We are a surveying firm that flies laser scanners over farmland, quarries and power lines, and we run and repair our own aircraft.
We need a heavy-lift battery quadcopter that carries our scanner and travels in an ordinary van.

1. Volume: 300 a year, for us and our partner firms.
2. Size: 1,150 mm between diagonally opposite motors, to suit our landing pads. At most 14 kg with batteries and no payload.
3. Payload: up to 4 kg. Our scanner weighs 2.2 kg, is about 105 x 100 x 240 mm, and takes 25 W at 24 V. Its two side lugs measure 82 mm over their outer faces; each has two M3 threads, 56 mm apart along the flight line.
4. Endurance: 60 minutes of hover without payload.
5. Attitude: the scanner flies within 3 degrees of level at 13 m/s, and within 10 degrees from hover to 18 m/s.
6. Ground: the scanner clears 80 mm stubble.
7. Weather: IP45, wind of 10 m/s, -10 to 40 °C.
8. Transport: fits a case of 650 x 600 x 300 mm inside. The scanner, and whatever comes off by hand, may travel beside it.
9. Field work: one person has it ready in ten minutes with one hand tool. Batteries change in a minute with gloves and no tools, and none weighs over 3.5 kg.
10. Navigation: survey-grade position, heading known before take-off, obstacle sensing and a pilot's view ahead.
11. Repair: we change blades, legs and arms ourselves with hand tools.
12. Price: aim for 15,000 euros without scanner, and 40 euros for a spare blade.

The maker should be a drone builder with machining, printing, sheet-metal work and electronics assembly, and suppliers of castings, mouldings, composites, rubber, foam, motors and batteries.

**Design reasoning**

**What the rotors must lift**

The 1,150 mm diagonal puts the motors on a square of 1,150 / 1.414 = 813 mm. A 762 mm propeller leaves 51 mm between neighbouring tips, before the rotors lean. The pieces add up to 13.5 kg with batteries. With 4 kg of payload that is 172 N, or 43 N a rotor in hover. For climb and gusts I would like nearly double; I settle for a peak of 75 N, about 1.7 times that, which the motors can just give. It is the load case for everything from the hub inward.

I allow 1,250 W for unloaded hover. Two packs of 44.4 V and 17 Ah hold 1,510 Wh, so an hour uses 83%. Cells of 15 Ah would save 0.7 kg, but miss the hour by a minute. A single pack would weigh nearly 7 kg, against the limit of 3.5, so there are two of about 3.4 kg, side by side on top.

Each propeller sits directly on an 87 mm outrunner of 100 rpm/V. At an estimated 39 N mm of drag torque per newton, 75 N asks for 2.9 N m. The motor gives that at 31 A, just over its 30 A rating, so full thrust must stay brief; how brief, the motor's maker must say, and the speed controllers must enforce it. A geared motor could be smaller, but adds a gearbox to each arm for the operator to maintain. Two 6901 bearings sit against a shoulder in each motor base and take the 75 N in either direction.

**Level in flight, flat in the case**

At 13 m/s I estimate 19 N of drag. With the scanner aboard the aircraft weighs 154 N, so its thrust must lean about 7 degrees. A gimbal would keep the scanner level, but it costs mass and money and is one more thing to repair. Instead the body stands and hovers 7.5 degrees nose-up, and comes level at survey speed.

The arms make that possible. They spread 40 degrees from the cross axis; the front pair droops 8 degrees against the body and the rear pair rises 8. All four arms then end 300 mm above the ground. The slope leans the mean thrust by 8 x sin 40° = 5.1 degrees. Twisting only the rear pods by 6 degrees adds 6 x cos 40° / 2 = 2.3. The sum, 7.4, makes the thrust plumb as the aircraft stands.

The same slope solves the packing. Arms that fold downward would reach over 380 mm below their joints, and the case is 300 deep. Plug-in arms leave four loose pieces with open connectors. So the arms fold sideways by 120 degrees, the rear ones first and the front ones beneath. Level arms would collide where they cross; sloped ones pass with about 14 mm between the tubes. The stack is about 2 x (53 + 80) + 10 = 276 mm high: the slope's rise at the motor and the rotor beyond it, above and below, plus the spacer of the front hubs.

The front motors hang below their arms. That frees the tops of the front pods for two satellite antennas, about 0.8 m apart, which give heading at standstill.

**A joint that opens with one key and must hold 29 N m**

Peak thrust bends the joint with 75 N x 0.382 m = 28.7 N m. A 6 mm stainless pin hinges one side. On the other, a lever swings over an ear of the arm's sleeve, and an M6 screw in the lever presses the ear home. An over-centre clamp is quicker, but its force falls as it wears; the screw gives about 2,100 N at 2.5 N m whatever the wear. The ear and the hinge lie 52.5 mm apart, so the flat faces meet with 2,100 x 52.5 / 26.5 = 4,160 N. Tipping over the edge of the 28 mm high face takes 4,160 x 0.014 = 58 N m. One edge unloads before that: less the 25 mm seal seat, the face's section modulus over its area is 6.9 mm, so it starts to open at 4,160 x 0.0069 = 29 N m. That leaves no margin over the peak; a taller face or a firmer clamp is needed before release, and then a test.

The arm is a carbon tube of 30 mm with a 1 mm wall. At the sleeve's mouth it sees 75 x 340 / 639 = 40 MPa. It is bonded and dowelled into a 7075 sleeve at the root and a 6061 one at the pod, both turned and then milled.

**Frame, body and rain**

Two plates of 1.9 mm 7075 lie 28 mm apart, with milled root blocks between them. An arm's moment becomes a pair of forces of 28.7 / 0.030 = 960 N in the plates. Carbon plates would save about 100 g each, but the price aim decides for metal sheet: it is laser-cut, takes clinched nuts, and spreads the radios' heat.

The shells are moulded in PC-ABS, because kerbs, bosses, ribs and pack guides then come in one piece. Radar and camera look forward from the nose, the radar through the plastic of the shell and its nose panel.

I seal what suffers most. The pods and the packs are closed boxes with gaskets, O-rings or glued seams. The body has foam round the arm roots, a lapped seam, a varnished power board and drain holes. The pods are milled aluminium, so that each 60 A speed controller sheds its heat through a thermal pad into the wall.

**Blades at the price of a spare**

A carbon blade would be thinner and stiffer, but at eight a machine we need 2,400 a year, and a spare should cost 40 euros. So they are moulded in 30% glass-filled nylon. The price of that is thickness: 5.5 mm at the shoulder and 3 at the outer end of the main span. The blade folds on an 8 mm post of the 7075 hub yoke. I estimate its pull at 1,250 N at 2,800 rpm. The front blades lift toward their own arms: I estimate up to 39 mm, in wind, heat and full load. With the hub straight on its motor they have 43 mm, which leaves only 4 at worst, and a strike would bring the aircraft down. So a turned spacer of 10 mm sits between each front hub and its motor, and leaves 14. The blades' lift must still be measured on a stand before the first flight.

**Packs, scanner and leads**

Each pack drops between the nose tower and two kerbs onto a keyed socket on the power board. Two leaf catches hold its outer flank, and one quarter-turn bar locks the inner flanks of both. Four speed controllers at 24 A draw 96 A at the peak. The power board's copper isn't in the model yet; its section must be worked out for that current and its heat.

The scanner's bracket slides into a dovetail, locked by the same M6 screw as the arms. Eight dampers rated at 15 N carry about 5 N each at 4 kg, and headed stops catch the plate after 3 mm. Each arm's leads run inside: two for power and a CAN pair, plus a coaxial cable in front. A coil in the tube gives the slack for folding.

**Building and mending**

Root blocks, posts and boards go on the lower plate. The arms are pinned and plugged in while the frame is open. The upper plate, belly cover, leg sockets and payload mount follow, then the main shell. Legs click in; scanner, propellers and packs come last. To change an arm, the packs and shell come off, its plug is reached through the upper plate, and one clip frees the hinge pin. A front arm's antenna cable is also unplugged, at the receiver.

**Against the brief**

- Volume: the processes suit 300 a year.
- Diagonal: met, 1,150 mm. Mass: under 14 kg on estimate, to be weighed; adding up the pieces gives 13.5.
- Payload: 4 kg is the design load, to be tested. That makes 17.5 kg, or 43 N a rotor in hover, and the peak of 75 N is about 1.7 times that. The scanner's lugs and supply: met, with 82 mm inside the bracket, M3 screws 56 mm apart, and 24 V x 2 A = 48 W for its 25 W.
- Endurance: not shown, as the estimate passes by only two minutes. My fuller estimate for cells of 15 Ah is 59 minutes; those of 17 Ah give 59 x 17 / 15 = 67, less about 5 for 0.7 kg more weight. The 62 that remain are still to be proved in hover; a shortfall calls for cells with more energy per kilogram.
- Attitude: about level at 13 m/s, 7.5 degrees nose-up in hover and about 6 nose-down at 18 m/s. It rests on estimated drag, and is to be tested.
- Stubble: met, 98 mm at the scanner's tail against 80.
- Weather: IP45 is not met yet, and the rest is to be tested. The body's seam has no gasket, so IP45 needs a jet test; the weep holes, just over 1 mm wide, let in its 1 mm test wire and must be narrowed; the front blades' clearance must be watched on the first windy flights. For -10 to 40 °C, the cells' output in the cold and the pods' heat are still to be worked out.
- Case: met on estimate, about 570 x 530 x 280 mm against 650 x 600 x 300, with legs and scanner off. Hubs and blades must first be turned to their stowed angles, and only the case holds the arms folded.
- Field work: one 5 mm hex key; packs of about 3.4 kg, changed without tools. Both times are to be tested, and a pack weighed, as its limit is 3.5.
- Navigation: the units are fitted and have their views; accuracy is to be tested.
- Repair: legs pull out and blades unbolt, but a propeller must be rebalanced. Passing a new arm's plug through the root is to be tried, and so is reaching the antenna cables, which have no opening right above their plugs.
- Price: not costed, neither the aircraft nor the 40-euro blade; both need quotes. Moulded blades, metal plates, direct drive and the lack of a gimbal serve it.

design.py (build123d, millimetres) builds the pieces and their assembly, and ends with product, the parts list, where each made piece names the folder of its shop programs. Its other words: bodies: what moves as one, the first standing still; joins: how the copies of a body hold; joints: a tree, each at 0 in the pose drawn; stops: copies that meet at the end of a range; cables: drawn only; order: each copy with the way it comes from, and how far; show: about six seconds of the product at work; carries: the load of its use; yearly: how many are made in a year; spec: the ratings, loads, sizes and flows of such a product; drives: what moves each axis; tools: tool points with their payload; balances: it walks, flies, swims or balances. Part 1 of 4:

FILE: design.py
"""Survey quadcopter of 1150 mm, with folding arms, two packs and a laser scanner. The nose points to -y."""
import functools
from math import acos, atan2, copysign, cos, degrees, pi, radians, sin, sqrt, tan

from build123d import *


# Body. Its own frame lies midway between the frame plates, and stands nose-up so that it cruises level.
BODY_HEIGHT, BODY_PITCH = 300, 7.5
HALF_WIDTH, HALF_LENGTH, CORNER_CUT, CORNER_R = 110, 157, 45, 10
BELLY_Z, RIM_Z, DECK_Z, TOWER_Z, TOWER_END = -20, -12, 24, 73, -100
WALL, DRAFT, LEAST_DRAFT = 2, 1, 0.6
PANEL_WALL, PANEL_PLAY, BAND_Z, APRON_Z = 1.6, 0.25, 62, 30
PANEL_SCREWS = [(-30, -141), (30, -141)]
CAMERA_Z, WINDOW_D = 2, 9
PORT_Y, PORT_Z = 9, 4
SIDE_VENTS = [(-62, 4), (-62, 10), (62, 4), (62, 10)]
LIP_H, WEEP_D, WEEPS = 3, 1, [(-20, 150), (20, 150), (0, -135)]
HOOD_ROWS = [(-54, 30, 22.5, 10), (-38, 27, 22, 10), (-26, 19.8, 20, 6), (1, 19.6, 18, 4)]  # along the arm, half width, top, corner
UNDERHOOD_ROWS = [(-54, 30, 19.5, 6), (-38, 27, 19.5, 6), (-26, 19.8, 19, 5), (1, 19.6, 17.5, 4)]

# Frame
FRAME_GAP, PLATE_T = 28, 1.9
PLATE_Z = FRAME_GAP / 2 + PLATE_T
CATCH_POSTS = [(x, y) for x in (99, -99) for y in (-69, 59)]
BELLY_POSTS = [(x, y) for x in (92, -92) for y in (-28, 18)]
BELLY_CORNERS = [(x, y) for x in (62, -62) for y in (-143, 143)]  # screws in clinch nuts hold the cover's ends against the shell's rim and the roots' collars
PAYLOAD_POSTS = [(x, y) for x in (40, -40) for y in (-60, 60)]
STANDOFF_D, POST_D, POST_L = 6.35, 9.525, 26

# Arms: front left, front right, rear left, rear right
CORNERS = [(1, -1), (-1, -1), (1, 1), (-1, 1)]
JOINT_X, JOINT_Y, ARM_SPREAD, ARM_SLOPE, ARM_L = 117, 160, 40, 8, 382
POD_TWIST = {-1: 0, 1: 6}  # about the tube, toward the nose: the thrust is plumb as the aircraft stands, and each rotor's lean adds to the yaw of its drag torque; the front pods stand square on their arms
FOLD = 120
ROOT_L, ROOT_W, ROOT_WALL, ROOT_HEAD, WIRE_BORE = 100, 32, 3, 10, 20
JOINT_SEAL_SEAT, JOINT_SEAL_T, SLEEVE_BORE = (25, 1.5), 1.8, 18
ROOT_COLLAR_X, ROOT_COLLAR_T, ROOT_PAD_L, ROOT_PAD_T = -24, 4, 18, 4  # soft closed-cell foam shuts each hood: a collar round the root, and from there outward a pad over its channel
ROOT_COLLAR_ROWS = [(18.6, -18, 4), (18, 19, 5)]  # half width, height, corner: the hoods squeeze its flanks and foot by a quarter to a third
ROOT_SCREWS = [(x, y) for x in (-48, -95) for y in (-12, 12)]
DOWEL_D, DOWEL_L, DOWEL_HOLE, ROOT_DOWELS = 3, 6, 3.1, [(-50, 0), (-88, 0)]
HINGE, HINGE_D, LUG_R, FORK_GAP, FORK_LEAD = (6.5, 26.5), 6, 6.5, 12.1, 0.8
BUSH_D, BUSH_L, BUSH_FLANGE = 8, 5.5, 1
LATCH, LATCH_D, LATCH_R, EAR_T, EAR_TIP, EAR_FACE = (-9, -26), 6, 5, 10, 33, 10
LEVER_H, LEVER_R, LEVER_WEB, LEVER_SLOT, LEVER_TIP, LEVER_GAP = 17, 5.5, 2, 16.5, 26, 10.4
WAVE_GAP = 0.7  # a wave washer, 1.6 high when free, is squeezed to this gap; it is drawn flat
LUG_Z = (-LEVER_GAP / 2, LEVER_GAP / 2 - WAVE_GAP)  # the washer lies on the latch's lug, inside the lever, and draws the lever's lower cheek against the lug
LOCK_D, LOCK_L, LOCK_HEAD_D, LOCK_HEAD_L, LOCK_DOG_D, LOCK_DOG_L = 6, 17.5, 10, 9, 4.5, 3.5  # how the lever locks, by a screw that bears on the sleeve's ear
LOCK_KEY, LOCK_KEY_DEPTH, LOCK_PILOT = 5.05, 4, (5.1, 6)  # for the 5 mm key of ISO 2936: 2.5 N m clamp with 2100 N, and keep an arm's joint shut to 36 N m
TUBE_D, TUBE_WALL, TUBE_START, TUBE_L, GLUE_GAP = 30, 1, 5, 322, 0.2
TUBE_PIN = 13  # from each end of the tube to the dowel that clocks its sleeve
SLEEVE_D, SLEEVE_L, COLLAR_D, COLLAR_END, FLANGE_L, FLANGE_W, FLANGE_Z = 33.5, 42, 35, 22, 14, 37, (-20.5, 17)
CUTTER_R = 2.5  # inside corners of milled pieces

# Pods. The frame's origin is where the motor's axis meets the tube's; +z is the propeller's side.
POD_X, POD_W, POD_H, POD_R, POD_WALL, POD_END_WALL, POD_FLOOR = (-50, 45), 56, 32, 9, 2.5, 6, 3
POD_BOW, POD_BOW_R = 16, 50  # slant and radius of the bowed outer end
POD_SCREWS = [(x, y) for x in (-41, 33) for y in (-22, 22)]
POD_GROOVES = [(-3, 48, -6.5), (-3, 54, 0), (-5, 36, 6.5)]  # middle, length, height
GROOVE_W, GROOVE_DEPTH = 2.6, 1.2
NECK_L, NECK_FLANGE, NECK_SIZE, NECK_SPIGOT = 43, 5, (46, 36), 24
NECK_SCREWS = [(y, z) for y in (-17.5, 17.5) for z in (-10.5, 10.5)]
LENS, LENS_T, LENS_PLAY, LAMP_BOARD, LAMP_PAD_X = (30, 11), 3, 0.2, (28, 16, 1), 9.3
LID_T, CAP_H, CAP_WALL, CAP_SEAT = 1.52, 11, 1.8, 2.5
GASKET_T, POD_STOP_D, POD_STOP_H = 1.5, 5, 1  # the cover's screws draw it onto four stops, and so squeeze the foam by a third
ANTENNA_D, ANTENNA_L, ANTENNA_SEAL_D = 26, 33, 12.5
STUD_D, STUD_PITCH, STUD_L, STUD_HOLE, STUD_NUT_T = 6.35, 25.4 / 36, 11, 6.6, 2  # SMA bulkhead jack, 1/4-36: 7 mm stay free for the cable's plug
ESC_SIZE, ESC_AT, ESC_PAD = (58, 10, 22), (-4, -3), 1
LEAD_X, LEAD_HOLE_D, PHASE_LEAD_D = 33, 10, 3
CORD, SEAL_DEPTH, SEAL_W, SEAL_STRETCH, MOTOR_SEAL_D = 1.5, 1.15, 2, 0.5, 47.5  # each O-ring is stretched onto its groove's inner wall

# Motors, in the pod's frame
MOTOR_D, BASE_D, BASE_Z, BASE_H, PILOT_D, PILOT_H, MOTOR_PCD = 87, 85, POD_H / 2, 7, 28, 3, 40
TOWER_D, STEP_D, STACK_Z, STACK_H, TOWER_TOP = 32, 34, 28, 10, 41
PLINTH_D, PLINTH_Z = 48, 26
BEARING_BORE, BEARING_D, BEARING_W, BEARING_Z = 12, 24, 6, (22, 35)  # 6901
STATOR_D, MAGNET_BORE, RING_BORE, RING_Z = 78, 79, 84, (24.5, 43)
BELL_Z, BELL_WEB_Z, BELL_TOP, BOSS_D, HUB_Z, HUB_PCD = 40.5, 44, 47, 31, 56, 23
SPIGOT_D, SPIGOT_H, SHIM_T, END_CAP_T = 15, 2.5, 0.5, 2.5
BASE_WINDOWS, BELL_WINDOWS, SPOKES, SPOKE_W = (26.5, 39), (19, 37), 6, 5

# Propellers
PIVOT_R, HUB_END_R, HUB_W, YOKE_T, HUB_PLATE_T = 37, 10, 27, 4, 3.04
FRONT_RISE = 10  # a spacer between a front hub and its motor keeps the blades clear of the arm that they lift toward
BLADE_ROOT_R, BLADE_ROOT_T, BLADE_WASHER_T, BLADE_FOLD = 10, 8.6, 1, 106
PIVOT_D, PIVOT_LEAD, BLADE_BOLT_HOLE, BLADE_WAVE_GAP = 8, 0.4, 5.2, 0.85  # each blade turns on a post of the yoke, and the bolt clamps the plate on that post
HUB_GAP = BLADE_ROOT_T + 2 * BLADE_WASHER_T + BLADE_WAVE_GAP
BLADE_SPANS = [  # neck, shoulder, main span and winglet; from the pivot: distance, leading edge, trailing edge, their heights, thickness. The blade arches, so that its own pull takes the lift's moment off its neck
    [(0, 9, -9, 0, 0, 8), (12, 9, -9, 0, 0, 8)],
    [(12, 9, -9, 0, 0, 8), (25, 14.5, -17, 2.5, -3.5, 6.8), (38, 19, -25.5, 5.2, -7, 6.2), (51, 21.5, -34, 7.3, -10.5, 5.8), (64, 22.5, -43, 8.5, -14.5, 5.5)],
    [(64, 22.5, -43, 8.5, -14.5, 5.5), (130, 21, -38.5, 8, -10, 5.2), (196, 18, -32.5, 5, -9, 4.7), (262, 14, -25.5, 0.5, -9, 4), (328, 9.5, -18, -5, -10, 3)],  # thicker than a laminate, so that a front blade stays clear of its arm in wind
    [(328, 9.5, -18, -5, -10, 3), (334, 8.5, -17.5, -4, -8.5, 2.7), (340, 6, -17, -1.5, -5, 2.1), (344, 1, -16, 1.5, -1.5, 1.5)]]
BLADE_EDGE, BLADE_CAMBER = 0.9, 0.04
NECK_GROOVE, NECK_GROOVE_Y, NECK_GROOVE_TOP = (21, 28, 1.8), 2.9, 0.5  # middle, length, width: two of them core the neck out from below
ROTOR_PHASE = [-24, 0, -8, 6]
STOW_TURN, STOW_FOLD = 5, 94  # for the case, a hub is turned from square so that its folded blades point toward the body

# Legs: lean from the body's upright, bearing from the cross axis, length of the socket's head, length of the tube
LEGS = {-1: (17.7, 22, 12, 248), 1: (35, 60.5, 15, 228)}
LEG_SEAT, LEG_SCREW_SPAN, LEG_D, LEG_WALL = -66, 14, 16, 1
SOCKET_HEAD_D, SOCKET_D, SOCKET_L, SOCKET_BORE, SOCKET_DEPTH, SOCKET_FLAT = 30, 22, 31, 14, 24, 10.5
FERRULE_D, FERRULE_COLLAR, FERRULE_GROOVE, FERRULE_END, FERRULE_SPIGOT, FERRULE_BORE = 18, 3, 11.5, 21.5, 30, 8
LEG_LATCH_T, LEG_LATCH_W, LEG_LATCH_SCREW, LEG_LATCH_RAMP = 0.91, 10, 3.6, 48
FOOT_D, FOOT_TOP_D, FOOT_L, FOOT_SOLE, FOOT_R, FOOT_BORE = 25, 20, 26, 7, 7, 15.2

# Packs
PACK_X, PACK_Y, PACK_Z, PACK_W, PACK_H, PACK_WALL = 60, -5, 27, 91, 100, 2.2
PACK_SHOULDER, PACK_PROW, PROW_R, FACET_Y = 105, 136, 38, 107
PACK_RECESS, RECESS_DEPTH, RECESS_WALL, PACK_RIBS = (156, 43, 68), 2.5, 1.4, (16, 23)  # fingers lift by the recess's upper edge, and the lock bears on its lower one
PACK_LUG, LUG_RAMP = (6, 5, 1.5, 11.5), 2.1  # length, height, reach, its top above the floor; how far both its ramps rise
CELLS, CELLS_Z, PACK_PLUG, SOCKET_SIZE = (82.6, 204, 80), 11, (16, 36), (16, 36)
SEAM_TONGUE, SEAM_DEPTH = (23, 100), 1.5
CATCH_T, CATCH_W, CATCH_GAP, CATCH_PLAY = 0.38, 14, 0.3, 0.45
SOCKET_SEAL_T, SOCKET_SEAL_W = 4.5, 5.5  # the pack squeezes it by a third
KEY_H, KEY_LEAD, KEY_PLAY, PLUG_GAP = 7, 2, 0.8, 1.2  # the bay locates a pack; its socket has more play than that, and floating contacts
BAY_PLAY, KERB_H, KERB_LEAD = 0.3, 16, (7, 1.5)  # the kerbs take the pack before the socket does; their lead-in's height and slant
SPINE_W, SPINE_L, SPINE_LEAD, SPINE_SCREWS, CLINCH_NUT_D = 27.2, 88, 2.5, [(0, PACK_Y - 52), (0, PACK_Y + 52)], 4.2  # between the packs
BAR_W, BAR_T, BAR_FIN, BAR_JOURNAL, BAR_THREAD, BAR_STOP = 12, 8, (24, 4, 38), 7.8, 7, (4, 2.5)  # the packs' lock, on the spine
BAR_LEAD, BAR_LEAD_FROM = 1, 8  # lead-ins under its ends press a pack home
SPINE_Z, BAR_R = PACK_Z + PACK_RECESS[2] - PACK_RECESS[1] / 2 + BAY_PLAY, PACK_X - PACK_W / 2 + RECESS_DEPTH - BAY_PLAY

# Payload mount
DAMPER_PLATE_T, DAMPER_GAP, DAMPER_NECK = 1.9, 15, 8
DAMPERS = [(x, y) for x in (40, -40) for y in (-111, -91, -9, 11)]
TRAVEL_STOPS = [(x, y) for x in (40, -40) for y in (-73, -27)]  # their heads catch the lower plate before a damper is overstretched
TRAVEL, STOP_D, STOP_HEAD, STOP_HOLE, STOP_THREAD = 3, 6, (12.7, 2), 9, 7.5
UPPER_DAMPER_Z = -PLATE_Z - POST_L - DAMPER_PLATE_T
LOWER_DAMPER_Z = UPPER_DAMPER_Z - DAMPER_GAP - DAMPER_PLATE_T
RAIL_Y, RAIL_L, RAIL_W, RAIL_H = -45, 64, 60, 12
DOVETAIL_W, DOVETAIL_H, DOVETAIL_ANGLE, DOVETAIL_PLAY, LOCK_HEIGHT = 36, 8, 60, 0.2, 4.7
FLARE_L, FLARE_ANGLE, SLIDE_LEAD = 10, 14, 2  # the rail's mouth and the slide's leading edge lead the scanner in
KEY_PIN, KEYWAY = (-12.7, -20), (4, 2.2)  # a dowel in the rail's roof takes the slide one way round only, and stops it
RAIL_SCREWS = [(x, y) for x in (-25, 25) for y in (-24, 24)]
SLIDE_SCREWS = [(x, y) for x in (-7, 7) for y in (-22, 22)]
RAIL_Z = LOWER_DAMPER_Z - RAIL_H
SLIDE_Z = RAIL_Z - 1
BRACKET_T, BRACKET_W, BRACKET_Y, BRACKET_SCREWS, BRACKET_SCREW_Z = 1.9, 82, (-72, 4), (-62, -6), -91
SCANNER_Z, SCANNER_W, SCANNER_H = -147, 102, 98
SCANNER_Y = (-185, -141, -86, -78, 44, 52)  # nose, window, frame, housing, end cap, tail

# Boards and modules
BOARD, BOARD_R, BOARD_Y, CLINCH_D, CLINCH_L = (160, 84, 2), 3, -5, 5.4, 6
BOARD_Z = CLINCH_L - PLATE_Z
BOARD_TOP = BOARD_Z + BOARD[2]
BOARD_HOLES = [(x, y) for x in (-73, 73) for y in (-26, 26)]
ARM_PLUG, ARM_PLUG_X, ARM_PIN_Y = (16, 18, 7), 27, 33
PACK_PINS, PACK_PIN_D = [(x, side * y) for side in (1, -1) for x in (-2.8, 2.8) for y in (5.2, 10.4, 15.6)], 2.4
ARM_PINS, ARM_PIN_D, ARM_CAN_X, ARM_CAN_PITCH = (-4.5, 0.5), 2, 5, 2  # XT30 2+2: the power pins 5 apart, the signal pair beside them
JACKS = {"5 V A": (-11, 1), "CAN": (0, 1), "5 V B": (11, 1), "radio": (-45, 1), "radar": (-11, -1), "payload": (0, -1)}  # x, and the board's rear or front edge
CONTROLLER, CONTROLLER_Y, CONTROLLER_PAD = (36, 50, 17), 84, 3
RECEIVER, RECEIVER_Y = (36, 44, 12), -98
RADIO, RADIO_Y = (60, 24, 14), 133
STUB, NOSE_STUB, TAIL_STUB = (10, 46), (-44, -142), (-44, 142)  # the radio's antennas: one stands in the nose tower, one points down under the tail
CAMERA, CAMERA_Y = (20, 20, 24), -140
RADAR, RADAR_Y, RADAR_Z = (46, 14, 36), -143, 43
PAYLOAD_LEAD_Y, PAYLOAD_LEAD_HOLE, PAYLOAD_LEAD_D, PAYLOAD_LEAD_X = -60, 9, 2.8, 1.9


# ---------------------------------------------------------------- outlines and features
def outline(points):
    """A face from corners (x, y) or (x, y, radius)."""
    ends, edges = [], []
    for a, b, c in zip([points[-1], *points[:-1]], points, [*points[1:], points[0]]):
        corner, r = Vector(*b[:2]), b[2] if len(b) > 2 else 0
        u, v = (Vector(*a[:2]) - corner).normalized(), (Vector(*c[:2]) - corner).normalized()
        half = acos(max(-1, min(1, u.dot(v)))) / 2
        ends.append((corner + u * (r / tan(half)), corner + (u + v).normalized() * (r / sin(half) - r), corner + v * (r / tan(half))) if r else (corner,))
    for here, then in zip(ends, [*ends[1:], ends[0]]):
        if len(here) == 3:
            edges.append(Edge.make_three_point_arc(*here))
        if (then[0] - here[-1]).length > 1e-5:
            edges.append(Edge.make_line(here[-1], then[0]))
    face = Face(Wire(edges))
    return face if face.normal_at().Z > 0 else -face


def inset(points, by):
    """Anticlockwise corners moved inward, their radii following."""
    moved = []
    for a, b, c in zip([points[-1], *points[:-1]], points, [*points[1:], points[0]]):
        u, v = (Vector(*b[:2]) - Vector(*a[:2])).normalized(), (Vector(*c[:2]) - Vector(*b[:2])).normalized()
        shift = Vector(-u.Y - v.Y, u.X + v.X) * (by / (1 + u.dot(v)))
        r = b[2] if len(b) > 2 else 0
        moved.append((b[0] + shift.X, b[1] + shift.Y, r and max(r - by * (1 if u.cross(v).Z > 0 else -1), 0.4)))
    return moved


def oblong(x0, x1, y0, y1, r=0):
    return [(x0, y0, r), (x1, y0, r), (x1, y1, r), (x0, y1, r)]


def both_sides(points):
    """An outline from its +x half, listed from -y to +y."""
    return [*points, *[(-p[0], *p[1:]) for p in reversed(points) if p[0]]]


def layered(layers, plane=Plane.XY):
    """A solid through (height, corners) layers."""
    return Solid.make_loft([(plane.offset(z) * outline(points)).outer_wire() for z, points in layers], ruled=True)


def drafted(points, z0, z1, angle, plane=Plane.XY):
    """An outline at z0, narrowing toward z1 by the draft angle."""
    return layered([(z0, points), (z1, inset(points, abs(z1 - z0) * tan(radians(angle))))], plane)


def prism(points, z0, z1, plane=Plane.XY):
    return Solid.extrude(plane.offset(z0) * outline(points), plane.z_dir * (z1 - z0))


def turned(profile, plane=Plane.XY):
    """A solid of revolution from corners (radius, height) about the plane's z."""
    return plane * Solid.revolve(Plane.XZ * outline(profile), 360, Axis.Z)


def rod(d, z0, z1, at=(0, 0), plane=Plane.XY):
    return plane * Solid.make_cylinder(d / 2, abs(z1 - z0), Plane((*at, min(z0, z1))))


def ring(bore, d, z0, z1):
    return turned(oblong(bore / 2, d / 2, z0, z1))


def polar(r, angle, about=(0, 0)):
    return about[0] + r * cos(radians(angle)), about[1] + r * sin(radians(angle))


def cut(*tools):
    add(list(tools), mode=Mode.SUBTRACT)


PITCH = {2.5: 0.45, 3: 0.5, 4: 0.7, 5: 0.8, 6: 1}
CLEARANCE = {2.5: 2.9, 3: 3.4, 4: 4.5, 5: 5.5}
RUN_OUT = 2  # pitches of drilled hole under a thread


def drill_point(d):
    return d / 2 / tan(radians(59))


def drilled(d, depth, at, plane):
    return plane * Pos(*at) * turned([(0, 0), (0, -depth - drill_point(d)), (d / 2, -depth), (d / 2, 0)])


def tap(d, depth, places, plane, blind=True):
    """Tapped holes, into the piece against the plane's z."""
    cut(*[rod(d, 0, -depth, at, plane) for at in places])
    if blind:
        cut(*[drilled(d - PITCH[d], depth + RUN_OUT * PITCH[d], at, plane) for at in places])


def face_at(axis, at):
    """The plane that looks along an axis such as "-X"; its x is the next axis, and its y the one after, reversed for a "-" axis."""
    k, way = "XYZ".index(axis[1]), 1 if axis[0] == "+" else -1
    unit = lambda n: Vector([float(n % 3 == i) for i in range(3)])
    return Plane(unit(k) * at, unit(k + 1), unit(k) * way)


def windows(inner, outer, turn=0):
    """The openings between the spokes of a motor's base or bell."""
    half = 180 / SPOKES
    with BuildSketch() as openings:
        Circle(outer)
        Circle(inner, mode=Mode.SUBTRACT)
        with PolarLocations((inner + outer) / 2, SPOKES, half + turn):
            Rectangle(outer, SPOKE_W, mode=Mode.SUBTRACT)
        fillet(openings.vertices(), CUTTER_R + 1)
    return openings.sketch


# ---------------------------------------------------------------- where the links lie
BODY = Pos(0, 0, BODY_HEIGHT) * Rot(-BODY_PITCH, 0, 0)
FLIP = Rot(180, 0, 0)
JOINT_IN_SLEEVE = Rot(0, -ARM_SLOPE, 0)


def bearing_of(corner, spread):
    return degrees(atan2(corner[1] * sin(radians(spread)), corner[0] * cos(radians(spread))))


def root_at(corner):
    """In the body: x along the arm, from the joint face."""
    return Pos(corner[0] * JOINT_X, corner[1] * JOINT_Y) * Rot(0, 0, bearing_of(corner, ARM_SPREAD))


def hand_of(corner):
    """1 where the hinge lies on the root's +y side."""
    return -corner[0] * corner[1]


def spot(place, *point):
    return tuple((place * Pos(*point)).position)


def root_holes(corner, places):
    return [spot(root_at(corner), x, y * hand_of(corner))[:2] for x, y in places]


def leg_at(corner):
    """In the body: z down the leg from the middle of its seat, x toward the side that it leans to."""
    lean, spread = LEGS[corner[1]][:2]
    return Pos(spot(root_at(corner), LEG_SEAT, 0, -PLATE_Z)) * Rot(0, 0, bearing_of(corner, spread)) * FLIP * Rot(0, lean, 0)


LEG_SCREWS = [(LEG_SEAT - LEG_SCREW_SPAN / 2, 0), (LEG_SEAT + LEG_SCREW_SPAN / 2, 0)]
ALL_ROOT_SCREWS = [at for corner in CORNERS for at in root_holes(corner, ROOT_SCREWS)]
PLAN = both_sides([(HALF_WIDTH - CORNER_CUT, -HALF_LENGTH, CORNER_R), (HALF_WIDTH, CORNER_CUT - HALF_LENGTH, CORNER_R), (HALF_WIDTH, HALF_LENGTH - CORNER_CUT, CORNER_R), (HALF_WIDTH - CORNER_CUT, HALF_LENGTH, CORNER_R)])


def plan_at(z, by=0):
    return inset(PLAN, by + (z - RIM_Z) * tan(radians(DRAFT)))


# ---------------------------------------------------------------- shells
def hood(rows, wall, side):
    """The fairing over (side 1) or under (-1) an arm's root; with a wall, the room in it."""
    lean, foot = tan(radians(DRAFT)), side * RIM_Z - bool(wall)
    layers = []
    for x, half, top, r in rows:
        w0, w1 = half - wall + lean * bool(wall), half - wall - lean * (top - wall - side * RIM_Z)
        layers.append((x + bool(wall) * (x > 0), [(-w0, side * foot), (w0, side * foot), (w1, side * (top - wall), r - wall), (-w1, side * (top - wall), r - wall)]))
    return layered(layers, Plane.YZ)


def hood_end(side):
    """Trims a fairing short of the joint face, with draft."""
    return prism([(-0.8, RIM_Z - side), (5, RIM_Z - side), (5, RIM_Z + 40 * side), (-2.2, RIM_Z + 40 * side)], -24, 24, Plane.XZ)


def hood_notch(start, z, hand, side=1):
    """Room in a fairing's flank for a lug."""
    return prism([(start - 1, RIM_Z - side), (4, RIM_Z - side), (4, z), (start, z, 1.5)], -hand * 15.2, -hand * 24, Plane.XZ)


def pack_bay(by=0):
    """What the tower leaves free for the packs' prows."""
    prow = PACK_Y - PACK_PROW - BAY_PLAY
    half = [(14, prow + 31.3, 8), (PACK_X, prow, PROW_R)]
    half += [(82, prow + 15), (104, -150), (140, -150)] if by else [(82, prow + 15, 2), (86, -130.6, 1.5), (106.1, -110.5, 6), (106.1, TOWER_END), (140, TOWER_END)]
    return inset(both_sides([*half, (140, 190)]), -by)


def spine(wall=0):
    """Stands between the packs, leads them in and carries their lock; with a wall, the room in it."""
    plan = lambda z, by=0: (z, inset(oblong(-SPINE_W / 2, SPINE_W / 2, PACK_Y - SPINE_L / 2, PACK_Y + SPINE_L / 2, 6), wall + by + (z - DECK_Z) * tan(radians(LEAST_DRAFT))))
    lead = SPINE_LEAD - wall / 2
    return layered([plan(DECK_Z - 0.5 - wall), plan(SPINE_Z - wall - 2 * lead), plan(SPINE_Z - wall, lead)])


def kerb():
    """Along x, beside a pack's end face at y = 0."""
    base, top, (rise, slant) = oblong(-10, 10, 0.15, 3), PACK_Z + KERB_H, KERB_LEAD
    knee, tip = (inset(base, (z - DECK_Z) * tan(radians(LEAST_DRAFT))) for z in (top - rise, top))
    return layered([(DECK_Z - 0.5, base), (top - rise, knee), (top, [(x, y + slant * (k < 2)) for k, (x, y, _) in enumerate(tip)])])


@functools.cache
def shell_form():
    """The main shell's outside, solid."""
    with BuildPart() as form:
        add(layered([(RIM_Z, PLAN), (TOWER_Z, plan_at(TOWER_Z))]))
        cut(drafted(pack_bay(), DECK_Z, TOWER_Z + 1, -LEAST_DRAFT))
        chamfer([e for e in form.edges().filter_by_position(Axis.Z, DECK_Z - 0.01, DECK_Z + 0.01) if e.bounding_box().max.Y > 0], 1.2)
        add([root_at(corner) * hood(HOOD_ROWS, 0, 1) for corner in CORNERS])
        cut(*[root_at(corner) * hood_end(1) for corner in CORNERS])
        rail_top = PACK_Z + 38 * tan(radians(LEAST_DRAFT))
        for side in (1, -1):
            for x in (PACK_X - 38, PACK_X + 38):  # rails under the packs
                add(drafted(oblong(side * x - 0.8, side * x + 0.8, PACK_Y - 52, PACK_Y + 52), DECK_Z - 0.5, rail_top, DRAFT))
            slant = degrees(atan2(PACK_PROW - PACK_SHOULDER, PACK_W / 2))
            for flank in (1, -1):  # kerbs behind the packs
                add(Pos(side * PACK_X, PACK_Y + PACK_PROW) * Rot(0, 0, -flank * slant) * Pos(flank * 38, 0) * kerb())
        add(spine())
        add(Pos(BAR_W / 2, PACK_Y - BAR_W / 2) * drafted(oblong(0, BAR_STOP[0], -BAR_STOP[0], 0), SPINE_Z - 0.5, SPINE_Z + BAR_STOP[1], LEAST_DRAFT))  # ends the lock's quarter turn both ways
        for x, y in CATCH_POSTS:  # pips that keep a catch from turning on its screw
            add([Pos(x, y + side * (CATCH_W / 2 + 1)) * drafted(oblong(-4, 4, -0.6, 0.6), DECK_Z - 0.5, DECK_Z + 1.5, DRAFT) for side in (1, -1)])
        cut(*[rod(2.3, TOWER_Z + 1, TOWER_Z - 8.8, at) for at in PANEL_SCREWS])
        flank = HALF_WIDTH - (7 - RIM_Z) * tan(radians(DRAFT))
        for side in (1, -1):
            cut(*[prism(oblong(y - 14, y + 14, z - 1.2, z + 1.2, 1.1), side * (flank - 0.7), side * (flank + 2), Plane.YZ) for y, z in SIDE_VENTS])
        cut(prism(port_outline(), flank - 0.7, flank + 2, Plane.YZ))
        cut(rod(WINDOW_D + 3, HALF_LENGTH - 1.25, HALF_LENGTH + 1, (0, CAMERA_Z), Plane.XZ))
    return form.part


def port_outline(by=0):
    return inset([(PORT_Y, PORT_Z - 14.5, 4), (PORT_Y + 14, PORT_Z - 6, 4), (PORT_Y + 14, PORT_Z + 10, 4), (PORT_Y - 14, PORT_Z + 10, 4), (PORT_Y - 14, PORT_Z - 6, 4)], by)


def shell_side_holes():
    """The service port and the camera's eye, through the wall."""
    return [prism(oblong(PORT_Y - 7, PORT_Y + 7, PORT_Z - 4, PORT_Z + 4, 2), HALF_WIDTH - 4, HALF_WIDTH + 1, Plane.YZ), rod(WINDOW_D, HALF_LENGTH - 4, HALF_LENGTH + 1, (0, CAMERA_Z), Plane.XZ)]


@functools.cache
def shell_room():
    """What the core forms: the hollow, the notches and the holes in the deck."""
    under = DECK_Z - WALL
    with BuildPart() as room:
        add(layered([(RIM_Z - 1, plan_at(RIM_Z - 1, WALL)), (TOWER_Z - WALL, plan_at(TOWER_Z - WALL, WALL))]))
        cut(drafted(pack_bay(WALL), under, TOWER_Z, -LEAST_DRAFT))
        add([root_at(corner) * hood(HOOD_ROWS, WALL, 1) for corner in CORNERS])
        for corner in CORNERS:
            add([root_at(corner) * hood_notch(-17, FRAME_GAP / 2 + 0.6, hand_of(corner)), root_at(corner) * hood_notch(-23, EAR_T / 2 + 0.6, -hand_of(corner))])
        for side in (1, -1):
            for x in (PACK_X - 38, PACK_X + 38):  # ribs that carry the packs to the frame
                cut(drafted(oblong(side * x - 0.7, side * x + 0.7, PACK_Y - 80, PACK_Y + 80), under + 0.5, PLATE_Z, DRAFT))
            add(Pos(side * PACK_X, PACK_Y) * drafted(SOCKET_HOLE, under - 1, DECK_Z + 1, DRAFT))
        add([spine(WALL), rod(BAR_JOURNAL + 0.3, SPINE_Z - WALL - 1, SPINE_Z + 1, (0, PACK_Y))])
        for at in CATCH_POSTS + SPINE_SCREWS:  # bosses
            cut(Pos(*at) * turned([(0, PLATE_Z), (3.5, PLATE_Z), (3.65, under + 0.5), (0, under + 0.5)]))
            add(Pos(*at) * turned([(0, PLATE_Z - 1), (1.85, PLATE_Z - 1), (1.7, DECK_Z + 1), (0, DECK_Z + 1)]))
        cut(*[Pos(*at) * turned([(0, TOWER_Z - 10.3), (2.7, TOWER_Z - 10.3), (2.9, TOWER_Z), (0, TOWER_Z)]) for at in PANEL_SCREWS])
    return room.part


def make_main_shell():
    with BuildPart() as shell:
        add(shell_form())
        cut(shell_room(), *shell_side_holes())
    return shell.part


BELLY_LAYERS = [(RIM_Z, 0), (-15.5, 0.3), (-18.3, 1.6), (BELLY_Z, 4.5)]  # height, inset


@functools.cache
def belly_form():
    with BuildPart() as form:
        add(layered([(z, inset(PLAN, by)) for z, by in BELLY_LAYERS]))
        add([root_at(corner) * hood(UNDERHOOD_ROWS, 0, -1) for corner in CORNERS])
        cut(*[root_at(corner) * hood_end(-1) for corner in CORNERS])
    return form.part


@functools.cache
def belly_room():
    floor = BELLY_Z + WALL
    with BuildPart() as room:
        add(layered([(RIM_Z + 1, inset(PLAN, WALL - 0.1)), (-15.2, inset(PLAN, WALL + 0.3)), (-17, inset(PLAN, 3.2)), (floor, inset(PLAN, 5))]))
        add([root_at(corner) * hood(UNDERHOOD_ROWS, WALL, -1) for corner in CORNERS])
        add([root_at(corner) * hood_notch(-17, -FRAME_GAP / 2 - 0.6, hand_of(corner), -1) for corner in CORNERS])
        cut(*[Pos(*at) * turned([(0, floor - 0.5), (3.8, floor - 0.5), (3.7, -PLATE_Z), (0, -PLATE_Z)]) for at in BELLY_POSTS + BELLY_CORNERS])
        for d, places in ((CLEARANCE[3], BELLY_POSTS + BELLY_CORNERS), (POST_D + 0.6, PAYLOAD_POSTS), (PAYLOAD_LEAD_HOLE, [(0, PAYLOAD_LEAD_Y)]), (STUB[0] + 0.4, [TAIL_STUB]), (WEEP_D, WEEPS)):
            add([Pos(*at) * turned([(0, BELLY_Z - 1), (d / 2, BELLY_Z - 1), (d / 2 + 0.12, -PLATE_Z + 1), (0, -PLATE_Z + 1)]) for at in places])
        for corner in CORNERS:
            lean, spread = LEGS[corner[1]][:2]
            shift, across = (-BELLY_Z - PLATE_Z - WALL / 2) * tan(radians(lean)), SOCKET_HEAD_D / 2 + 0.6
            place = Pos(*root_holes(corner, [(LEG_SEAT, 0)])[0]) * Rot(0, 0, bearing_of(corner, spread)) * Pos(shift, 0)
            along = across / cos(radians(lean)) + tan(radians(lean)) * WALL / 2
            add(place * drafted(oblong(-along, along, -across, across, across - 0.2), floor + 1, BELLY_Z - 1, DRAFT))
    return room.part


def belly_lips():
    """They stand up inside the main shell's rim, and keep spray out of the seam."""
    lips = []
    for turn, half, run in ((0, HALF_WIDTH, 96), (90, HALF_LENGTH, 52), (180, HALF_WIDTH, 96), (270, HALF_LENGTH, 52)):
        for outer, inner, top, short in ((WALL + 0.1, WALL + 1.6, RIM_Z + LIP_H, 0), (WALL - 0.3, WALL + 1, RIM_Z, 0.02)):
            lips.append(Rot(0, 0, turn) * drafted(oblong(half - inner, half - outer, short - run, run - short), BELLY_Z + WALL - 0.2, top, DRAFT))
    return lips


def make_belly_cover():
    with BuildPart() as belly:
        add(belly_form())
        cut(belly_room())
        add(belly_lips())
    return belly.part


@functools.cache
def panel_form():
    """The nose panel's outside, down to the deck."""
    top = TOWER_Z + PANEL_WALL
    with BuildPart() as form:
        add(layered([(DECK_Z + 1, plan_at(DECK_Z + 1, -PANEL_WALL - PANEL_PLAY)), (top - 1.2, plan_at(top - 1.2, -PANEL_WALL - PANEL_PLAY)), (top, plan_at(top, -0.55))]))
        prow = PACK_Y - PACK_PROW - 1.5
        bay = both_sides([(14, prow + 31.3, 8), (PACK_X, prow, PROW_R), (106.3, prow + 31.5, 6), (106.3, TOWER_END), (140, TOWER_END), (140, 190)])
        cut(drafted(bay, DECK_Z, top + 1, -LEAST_DRAFT))
    return form.part


@functools.cache
def panel_room():
    with BuildPart() as room:
        add(layered([(DECK_Z, plan_at(DECK_Z, -PANEL_PLAY)), (TOWER_Z, plan_at(TOWER_Z, -PANEL_PLAY))]))
        edge = [(-130, DECK_Z), (130, DECK_Z), (130, BAND_Z), (65, BAND_Z, 18), (38, APRON_Z, 14), (-38, APRON_Z, 14), (-65, BAND_Z, 18), (-130, BAND_Z)]
        add(prism(edge, 175, 120, Plane.XZ) + prism([(-121, DECK_Z), (-107.5, DECK_Z), (-109, BAND_Z, 4), (-121, BAND_Z)], -130, 130, Plane.YZ))
        add([rod(3.2, TOWER_Z - 1, TOWER_Z + 3, at) for at in PANEL_SCREWS])
    return room.part


def make_nose_panel():
    with BuildPart() as panel:
        add(panel_form())
        cut(panel_room())
    return panel.part


def make_camera_window():
    with BuildPart() as window:
        add(rod(WINDOW_D + 3 - 2 * LENS_PLAY, 0, 1))
    return window.part


# ---------------------------------------------------------------- frame
def module_holes(size, y):
    return [(sx * (size[0] / 2 - 4), y + sy * (size[1] / 2 - 4)) for sx in (-1, 1) for sy in (-1, 1)]


MODULE_SCREWS = module_holes(RECEIVER, RECEIVER_Y) + module_holes(RADIO, RADIO_Y)
CAMERA_SCREWS = [(-6, CAMERA_Y), (6, CAMERA_Y)]
RADAR_FOOT_SCREWS = [(-16, RADAR_Y + 19), (16, RADAR_Y + 19)]
RADAR_SCREWS = [(-16, RADAR_Z), (16, RADAR_Z)]
BOARD_SCREWS = [(x, y + BOARD_Y) for x, y in BOARD_HOLES]
PLATE_OUTLINE = both_sides([(68, -149, 4), (103, -114, 4), (103, 114, 4), (68, 149, 4)])
ALL_ROOT_DOWELS = [at for corner in CORNERS for at in root_holes(corner, ROOT_DOWELS)]


def frame_plate(holes, openings):
    with BuildPart() as plate:
        with BuildSketch():
            add(outline(PLATE_OUTLINE))
            for d, places in holes:
                with Locations(places):
                    Circle(d / 2, mode=Mode.SUBTRACT)
            add(openings, mode=Mode.SUBTRACT)
        extrude(amount=PLATE_T)
    return plate.part


def make_lower_plate():
    small = [*ALL_ROOT_SCREWS, *CATCH_POSTS, *BELLY_POSTS, *MODULE_SCREWS]
    large = [*PAYLOAD_POSTS, *[at for corner in CORNERS for at in root_holes(corner, LEG_SCREWS)]]
    openings = [outline(oblong(x0, x0 + 50, -40, 30, 8)) for x0 in (-58, 8)] + [outline(oblong(x - 14, x + 14, y - 14, y + 14, 6)) for x in (-66, 66) for y in (-60, 50)]
    return frame_plate([(CLEARANCE[3], small), (CLEARANCE[4], large), (CLINCH_D, BOARD_SCREWS), (CLINCH_NUT_D, BELLY_CORNERS), (DOWEL_HOLE, ALL_ROOT_DOWELS), (STUD_HOLE, [TAIL_STUB]), (PAYLOAD_LEAD_HOLE, [(0, PAYLOAD_LEAD_Y)])], openings)


def make_upper_plate():
    small = [*ALL_ROOT_SCREWS, *CATCH_POSTS, *BELLY_POSTS, *CAMERA_SCREWS, *RADAR_FOOT_SCREWS]
    w, l = SOCKET_SIZE[0] / 2 + 0.3, SOCKET_SIZE[1] / 2 + 0.3
    openings = [outline(oblong(x - w, x + w, PACK_Y - l, PACK_Y + l, 2)) for x in (-PACK_X, PACK_X)]
    openings += [outline(oblong(x - 29, x + 29, y - 19, y + 19, 6)) for x in (-41, 41) for y in (BOARD_Y - 45, BOARD_Y + 45)]  # fingers reach the arms' plugs through these
    openings += [outline(oblong(-15, 15, y0, y1, 6)) for y0, y1 in ((-112, -76), (-24, 14), (66, 96))]
    openings += [outline(oblong(HALF_WIDTH - 10.5, HALF_WIDTH, PORT_Y - 9, PORT_Y + 9, 2))]  # the service port passes as the shell is lifted off
    openings += [root_at(corner) * outline(oblong(LEG_SEAT - 16, LEG_SEAT + 12, -6, 6, 5)) for corner in CORNERS]
    return frame_plate([(CLEARANCE[3], small), (CLINCH_NUT_D, SPINE_SCREWS), (STUD_HOLE, [NOSE_STUB])], openings)


def pillar(d, length, thread, depth):
    with BuildPart() as post:
        add(rod(d, 0, length))
        chamfer(post.edges().filter_by(GeomType.CIRCLE), 0.3)
        tap(thread, depth, [(0, 0)], face_at("+Z", length))
        tap(thread, depth, [(0, 0)], face_at("-Z", 0))
    return post.part


STANDOFF_THREAD, POST_THREAD = 9, 8.5


def make_standoff():
    return pillar(STANDOFF_D, FRAME_GAP, 3, STANDOFF_THREAD)


def make_payload_post():
    return pillar(POST_D, POST_L, 4, POST_THREAD)


def strip(start, heading, legs, t, width):
    """A bent strip along y. legs: (straight, angle, inner radius); the path is the face on its right, in x and z."""
    here, near, far = Vector(*start), [], []
    way = lambda a: Vector(*polar(1, a))
    for straight, angle, r in legs:
        left = way(heading + 90) * t
        near.append(Edge.make_line(here, here + way(heading) * straight))
        far.append(Edge.make_line(here + left, here + left + way(heading) * straight))
        here += way(heading) * straight
        if angle:
            turn = 1 if angle > 0 else -1
            centre = here + way(heading + 90) * (r + t if turn > 0 else -r)
            for edges, radius in ((near, r + t * (turn > 0)), (far, r + t * (turn < 0))):
                edges.append(Edge.make_three_point_arc(*[centre + way(heading + angle * k / 2 - 90 * turn) * radius for k in range(3)]))
            here, heading = near[-1] @ 1, heading + angle
    rim = Wire([*near, *far, Edge.make_line(near[0] @ 0, far[0] @ 0), Edge.make_line(near[-1] @ 1, far[-1] @ 1)])
    return Solid.extrude(Plane.XZ.offset(-width / 2) * Face(rim), (0, -width, 0))


def hole_face(size):
    """Round for a diameter, oblong for a length and a width."""
    return outline(oblong(-size[0] / 2, size[0] / 2, -size[1] / 2, size[1] / 2, 0.4)) if isinstance(size, tuple) else Face(Wire.make_circle(size / 2))


def bent(legs, t, width, holes):
    """A strip that starts at the origin along +x, on z = 0, with holes (leg, from the leg's start, across, size)."""
    with BuildPart() as piece:
        add(strip((0, 0), 0, legs, t, width))
        for leg, along, y, d in holes:
            here, heading = (0, 0), 0
            for straight, angle, r in legs[:leg]:
                turn, radius = (1, r + t) if angle > 0 else (-1, r)
                here = polar(radius, heading + angle - 90 * turn, polar(radius, heading + 90 * turn, polar(straight, heading, here)))
                heading += angle
            x, z = polar(along, heading, here)
            cut(Pos(x, y, z) * Rot(0, -heading, 0) * Pos(0, 0, -0.5) * Solid.extrude(hole_face(d), (0, 0, t + 1)))
    return piece.part


RADAR_BRACKET_T = 1.52
RADAR_BRACKET = ([(15 - RADAR_BRACKET_T, 90, 2), (RADAR_Z - PLATE_Z + 3 - RADAR_BRACKET_T, 0, 0)], RADAR_BRACKET_T, 42,
                 [(0, 5, x, CLEARANCE[3]) for x, _ in RADAR_FOOT_SCREWS] + [(1, z - PLATE_Z - 2 - RADAR_BRACKET_T, x, CLEARANCE[3]) for x, z in RADAR_SCREWS])


def make_radar_bracket():
    return bent(*RADAR_BRACKET)


def make_power_board():
    with BuildPart() as board:
        with BuildSketch():
            RectangleRounded(BOARD[0], BOARD[1], BOARD_R)
            with Locations(BOARD_HOLES):
                Circle(1.6, mode=Mode.SUBTRACT)
            with Locations([(side * PACK_X + x, PACK_Y - BOARD_Y + y) for side in (1, -1) for x, y in PACK_PINS]):
                Circle(PACK_PIN_D / 2, mode=Mode.SUBTRACT)
            with Locations([(x * ARM_PLUG_X + y * pin, y * ARM_PIN_Y) for x, y in CORNERS for pin in ARM_PINS]):
                Circle(ARM_PIN_D / 2, mode=Mode.SUBTRACT)
        extrude(amount=BOARD[2])
    return board.part


# ---------------------------------------------------------------- arm joints
HINGE_REACH = HINGE[1] - FLANGE_W / 2  # from the pin to the sleeve's flank, which meets the horn when the arm is folded
LEVER_BACK = LATCH[1] + EAR_TIP + LEVER_WEB
LEVER_HEEL = (LEVER_WEB * LEVER_R / sqrt(LEVER_BACK**2 - LEVER_R**2), LEVER_BACK - LEVER_WEB)
LEVER_OPEN = round(90 - degrees(atan2(*LEVER_HEEL)), 1)  # the web's heel meets the lug
ROOT_THREAD = 8


def root_lugs():
    """The plans of the hinge's fork and of the latch's lug."""
    horn = [polar(along, FOLD, polar(HINGE_REACH, FOLD - 90, HINGE)) for along in (2, 6.5)]
    with BuildSketch() as fork:
        add(outline([(-15, ROOT_W / 2 - 1), (0, ROOT_W / 2 - 1), (0, HINGE[1] - LUG_R, CUTTER_R), (HINGE[0], HINGE[1] - LUG_R), HINGE, polar(LUG_R, 15, HINGE), *horn, (1, HINGE[1] + LUG_R + 1, 6), (-13, ROOT_W / 2)]))
        with Locations(HINGE):
            Circle(LUG_R)
    with BuildSketch() as lug:
        add(outline([(-21, LATCH[1], 1), LATCH, (LATCH[0] + LATCH_R, LATCH[1]), (LATCH[0] + LATCH_R, 1 - ROOT_W / 2), (-21, 1 - ROOT_W / 2)]))
        with Locations(LATCH):
            Circle(LATCH_R)
        fillet(lug.vertices().sort_by_distance((LATCH[0] - LATCH_R, LATCH[1]))[0], CUTTER_R)
    return fork.sketch, lug.sketch

def root_block(hand):
    fork, lug = root_lugs()
    half, inner = FRAME_GAP / 2, ROOT_W / 2 - ROOT_WALL
    with BuildPart() as block:
        with BuildSketch(Plane.XY.offset(-half)) as plan:
            add(outline([(-ROOT_L, -ROOT_W / 2, 3), (0, -ROOT_W / 2), (0, ROOT_W / 2), (-ROOT_L, ROOT_W / 2, 3)]))
            add(fork)
            fillet(plan.vertices().sort_by_distance((-13, ROOT_W / 2))[0], CUTTER_R + 1)
        extrude(amount=FRAME_GAP)
        with BuildSketch(Plane.XY.offset(LUG_Z[0])) as waist:
            add(outline(oblong(-30, 0, -ROOT_W / 2, 0)))
            add(lug)
            for x in (-21, LATCH[0] + LATCH_R):
                fillet(waist.vertices().sort_by_distance((x, -ROOT_W / 2))[0], CUTTER_R)
        extrude(amount=LUG_Z[1] - LUG_Z[0])
        cheek = [(-20, FORK_GAP / 2), (HINGE[0] + LUG_R - 2, FORK_GAP / 2), (HINGE[0] + LUG_R + 2, FORK_GAP / 2 + 2 * FORK_LEAD)]
        cut(prism([*cheek, *[(x, -z) for x, z in reversed(cheek)]], -40, -ROOT_W / 2, Plane.XZ))
        side = [(-ROOT_HEAD, inner, 3.3), (-44.5, inner, 3.3), (-44.5, 8.5, 1), (-51.5, 8.5, 1), (-51.5, inner, 3.3), (-91.5, inner, 3.3), (-91.5, 8.5, 1), (-ROOT_L - 1, 8.5)]
        cut(prism([*side, *[(p[0], -p[1], *p[2:]) for p in reversed(side)]], ROOT_WALL - half, half))
        cut(rod(WIRE_BORE, -ROOT_HEAD - 3.5, 0, plane=Plane.YZ), rod(JOINT_SEAL_SEAT[0], -JOINT_SEAL_SEAT[1], 0, plane=Plane.YZ))
        cut(rod(HINGE_D, -half, half, HINGE), rod(LATCH_D, -half, half, LATCH))
        cut(*[rod(CLEARANCE[4], -half, 0, at) for at in LEG_SCREWS], *[rod(DOWEL_D, -half, 0, at) for at in ROOT_DOWELS])
        tap(3, ROOT_THREAD, ROOT_SCREWS, face_at("+Z", half))
        tap(3, ROOT_THREAD, ROOT_SCREWS, face_at("-Z", -half))
        if hand < 0:
            mirror(about=Plane.XZ, mode=Mode.REPLACE)
    return block.part


def make_root_block_a():
    return root_block(1)


def make_root_block_b():
    return root_block(-1)


ROOT_COLLAR_PLAN = both_sides(ROOT_COLLAR_ROWS)
ROOT_COLLAR_HOLE = oblong(-ROOT_W / 2, ROOT_W / 2, -FRAME_GAP / 2, FRAME_GAP / 2, 0.5)
ROOT_PAD_PLAN = oblong(0, ROOT_PAD_L, -ROOT_W / 2, ROOT_W / 2, 0.5)


def make_root_collar():
    with BuildPart() as collar:
        add(prism(ROOT_COLLAR_PLAN, 0, ROOT_COLLAR_T))
        cut(prism(ROOT_COLLAR_HOLE, 0, ROOT_COLLAR_T))
    return collar.part


def make_root_pad():
    with BuildPart() as pad:
        add(prism(ROOT_PAD_PLAN, 0, ROOT_PAD_T))
    return pad.part


SLEEVE_BLANK_D, FLANGE_DEPTH = 69.85, 19.3
SLEEVE_OUTSIDE = [(SLEEVE_BLANK_D / 2, FLANGE_L), (COLLAR_D / 2, FLANGE_L, 0.4), (COLLAR_D / 2, COLLAR_END - 0.75), (SLEEVE_D / 2, COLLAR_END), (SLEEVE_D / 2, SLEEVE_L - 0.4), (SLEEVE_D / 2 - 0.4, SLEEVE_L)]
TUBE_BORE = TUBE_D + GLUE_GAP
SLEEVE_INSIDE = [(TUBE_BORE / 2 + 0.4, SLEEVE_L), (TUBE_BORE / 2, SLEEVE_L - 0.4), (TUBE_BORE / 2, TUBE_START), (SLEEVE_BORE / 2, TUBE_START), (SLEEVE_BORE / 2, -6)]
COLLAR_PIN = Pos(TUBE_START + TUBE_PIN, 0, COLLAR_D / 2)
PIN_TURN = {end: 180 * (end > 0) + twist for end, twist in POD_TWIST.items()}  # a sleeve lies upside down on a rear arm, and has a hole for each place: the upper one takes the dowel that sets the pod's twist, and glue fills the lower one


def arm_sleeve(hand):
    """Along the tube's axis, which slopes against the joint face."""
    w = FLANGE_W / 2
    flange = [(0, -w + 1.5), (0, w - 1.5), (1.5, w), (30, w), (30, -w), (1.5, -w)]
    lip = EAR_FACE + 1.8  # keeps the lock screw's point from sliding off
    latch_ear = [(0, 0), (0, -EAR_TIP, 1), (lip, -EAR_TIP), (lip, -30.8), (EAR_FACE, -29.6, CUTTER_R), (EAR_FACE, -w, CUTTER_R), (30, -w), (30, 0)]
    with BuildSketch() as ears:
        add(outline(latch_ear))
        add(outline([(0, 0), (30, 0), (30, w), (HINGE[0] + LUG_R, w, CUTTER_R), (HINGE[0] + LUG_R, HINGE[1] + LUG_R, LUG_R), (0, HINGE[1] + LUG_R, LUG_R)]))
    with BuildPart() as milled:
        add(prism(oblong(-w, w, *FLANGE_Z, 9), 0, FLANGE_DEPTH, Plane.YZ))
        add(prism(flange, -30, 30), mode=Mode.INTERSECT)
        extrude(Plane.XY.offset(-EAR_T / 2) * ears.sketch, EAR_T)
        add(prism(oblong(FLANGE_DEPTH, 60, -30, 30), -30, 30))
        cut(rod(BUSH_D, -EAR_T, EAR_T, HINGE))
    with BuildPart() as sleeve:
        add(turned([(SLEEVE_BLANK_D / 2, -6), *SLEEVE_OUTSIDE, *SLEEVE_INSIDE], Plane.YZ))
        add(JOINT_IN_SLEEVE * milled.part, mode=Mode.INTERSECT)
        cut(*[Rot(turn, 0, 0) * COLLAR_PIN * rod(DOWEL_D, -DOWEL_L, 1) for turn in PIN_TURN.values()])
        if hand < 0:
            mirror(about=Plane.XZ, mode=Mode.REPLACE)
    return sleeve.part


def make_left_arm_sleeve():
    return arm_sleeve(1)


def make_right_arm_sleeve():
    return arm_sleeve(-1)


def make_latch_lever():
    """A stirrup that swings over the sleeve's ear, in the root's frame."""
    back, front = -EAR_TIP - LEVER_WEB, LATCH[1] + LEVER_R
    heel = polar(LEVER_R, -90 - degrees(acos(LEVER_R / LEVER_BACK)), LATCH)
    with BuildPart() as lever:
        with BuildSketch(Plane.XY.offset(-LEVER_H / 2)):
            add(outline([heel, (LATCH[0], back), (LEVER_TIP - 7, back, 8), (LEVER_TIP, back + 3.5, 2), (LEVER_TIP, front, 2), (LATCH[0], front)]))
            with Locations(LATCH):
                Circle(LEVER_R)
        extrude(amount=LEVER_H)
        cut(prism([(-20, -LEVER_GAP / 2), (LEVER_SLOT, -LEVER_GAP / 2, CUTTER_R), (LEVER_SLOT, LEVER_GAP / 2, CUTTER_R), (-20, LEVER_GAP / 2)], EAR_TIP, 0, Plane.XZ))
        cut(rod(LATCH_D, -LEVER_H, LEVER_H, LATCH))
        tap(LOCK_D, LEVER_TIP - LEVER_SLOT + 1, [(LATCH[1], 0)], face_at("+X", LEVER_TIP), blind=False)
    return lever.part


def pin_profile(d, grip, head_d, head_h, groove_d, clip_t):
    """Head on z = 0, shank below it, with the groove for an E-clip."""
    end = -grip - clip_t - 0.05 - 1.5
    return [(0, end), (d / 2 - 0.5, end), (d / 2, end + 0.5), (d / 2, -grip - clip_t - 0.05), (groove_d / 2, -grip - clip_t - 0.05), (groove_d / 2, -grip), (d / 2, -grip), (d / 2, 0),
            (head_d / 2, 0), (head_d / 2, head_h - 0.8), (head_d / 2 - 0.8, head_h), (0, head_h)]


CLIP_T = 0.7
HINGE_PIN = pin_profile(HINGE_D - 0.03, FRAME_GAP + 0.1, 10, 2, 5, CLIP_T)
LEVER_PIN = pin_profile(LATCH_D - 0.04, LEVER_H + 0.1, 12, 6, 5, CLIP_T)
LOCK_RELIEF, LOCK_NECK_D, LOCK_GAP = 2, 4.6, EAR_FACE + LOCK_L - LEVER_TIP  # in the gap under its head an O-ring of 2 is squeezed, and keeps the screw from shaking loose
LOCK_SCREW = [(0, 0), (LOCK_DOG_D / 2 - 0.3, 0), (LOCK_DOG_D / 2, 0.3), (LOCK_DOG_D / 2, LOCK_DOG_L), (LOCK_D / 2, LOCK_DOG_L + 0.75), (LOCK_D / 2, LOCK_L - LOCK_RELIEF), (LOCK_NECK_D / 2, LOCK_L - LOCK_RELIEF), (LOCK_NECK_D / 2, LOCK_L),
              (LOCK_HEAD_D / 2, LOCK_L), (LOCK_HEAD_D / 2, LOCK_L + LOCK_HEAD_L - 0.8), (LOCK_HEAD_D / 2 - 0.8, LOCK_L + LOCK_HEAD_L), (0, LOCK_L + LOCK_HEAD_L)]


def revolved(profile):
    with BuildPart() as piece:
        revolve(Plane.XZ * outline(profile), Axis.Z)
    return piece.part


def make_hinge_pin():
    return revolved(HINGE_PIN)


def make_lever_pin():
    return revolved(LEVER_PIN)


def make_lock_screw():
    """M6 with a dog point on z = 0. Fingers run it in by its knurl, and a hex key tightens it."""
    crown = face_at("+Z", LOCK_L + LOCK_HEAD_L)
    with BuildPart() as piece:
        add(turned(LOCK_SCREW))
        cut(drilled(*LOCK_PILOT, (0, 0), crown))
        with BuildSketch(crown):
            RegularPolygon(LOCK_KEY / 2, 6, major_radius=False)
        extrude(amount=-LOCK_KEY_DEPTH, mode=Mode.SUBTRACT)
    return piece.part


# ---------------------------------------------------------------- pods
NECK_BLANK_D = 57.15
NECK_OUTSIDE = [(NECK_BLANK_D / 2, NECK_FLANGE), (SLEEVE_D / 2, NECK_FLANGE, 0.4), (SLEEVE_D / 2, NECK_L - 0.4), (SLEEVE_D / 2 - 0.4, NECK_L)]
NECK_SEAT = ARM_L + POD_X[0] - TUBE_START - TUBE_L
NECK_INSIDE = [(TUBE_BORE / 2 + 0.4, NECK_L), (TUBE_BORE / 2, NECK_L - 0.4), (TUBE_BORE / 2, NECK_SEAT), (WIRE_BORE / 2, NECK_SEAT), (WIRE_BORE / 2, -3)]
NECK_PILOT = [(NECK_SPIGOT / 2 - 0.42, -3), (NECK_SPIGOT / 2 - 0.02, -2.6), (NECK_SPIGOT / 2 - 0.02, 0), (NECK_BLANK_D / 2, 0)]
NECK_PIN = Pos(0, SLEEVE_D / 2, NECK_SEAT + TUBE_PIN) * Rot(-90, 0, 0)


def make_pod_sleeve():
    with BuildPart() as sleeve:
        add(turned([*NECK_OUTSIDE, *NECK_INSIDE, *NECK_PILOT]))
        add(prism(oblong(-NECK_SIZE[0] / 2, NECK_SIZE[0] / 2, -NECK_SIZE[1] / 2, NECK_SIZE[1] / 2, 9), -5, NECK_L + 1), mode=Mode.INTERSECT)
        cut(*[rod(CLEARANCE[3], -1, NECK_FLANGE + 1, at) for at in NECK_SCREWS], NECK_PIN * rod(DOWEL_D, -DOWEL_L, 1))
    return sleeve.part


POD_APEX = POD_X[1] + POD_BOW_R * (1 / cos(radians(POD_BOW)) - 1)
POD_CORNER = POD_APEX - POD_W / 2 * tan(radians(POD_BOW))
POD_PLAN = [(POD_X[0], -POD_W / 2, 5), (POD_CORNER, -POD_W / 2, POD_R), (POD_APEX, 0, POD_BOW_R), (POD_CORNER, POD_W / 2, POD_R), (POD_X[0], POD_W / 2, 5)]
MOTOR_SCREWS = [polar(MOTOR_PCD / 2, angle) for angle in (30, 150, 210, 330)]  # clear of the speed controller
PHASE_LEADS = [polar(2.2, 120 * n) for n in (1, 2, 3)]
POD_THREAD, NECK_THREAD, POD_LAND = 8, 6, 4.4


def pod_pocket():
    x0, x1, y, boss_y = POD_X[0] + POD_END_WALL, POD_X[1] - POD_END_WALL + 1, POD_W / 2 - POD_WALL, POD_SCREWS[1][1] - POD_LAND
    a, b = POD_SCREWS[0][0] + POD_LAND, POD_SCREWS[2][0] - POD_LAND
    side = [(x0, -boss_y + 2.5, 4.1), (a, -boss_y + 2.5, 2.3), (a, -y, 4.1), (b, -y, 4.1), (b, -boss_y, 1.8), (x1, -boss_y, 4.1)]
    return [*side, *[(x, -y, r) for x, y, r in reversed(side)]]


def slot(x, y, length, width):
    return oblong(x - length / 2, x + length / 2, y - width / 2, y + width / 2, width / 2)
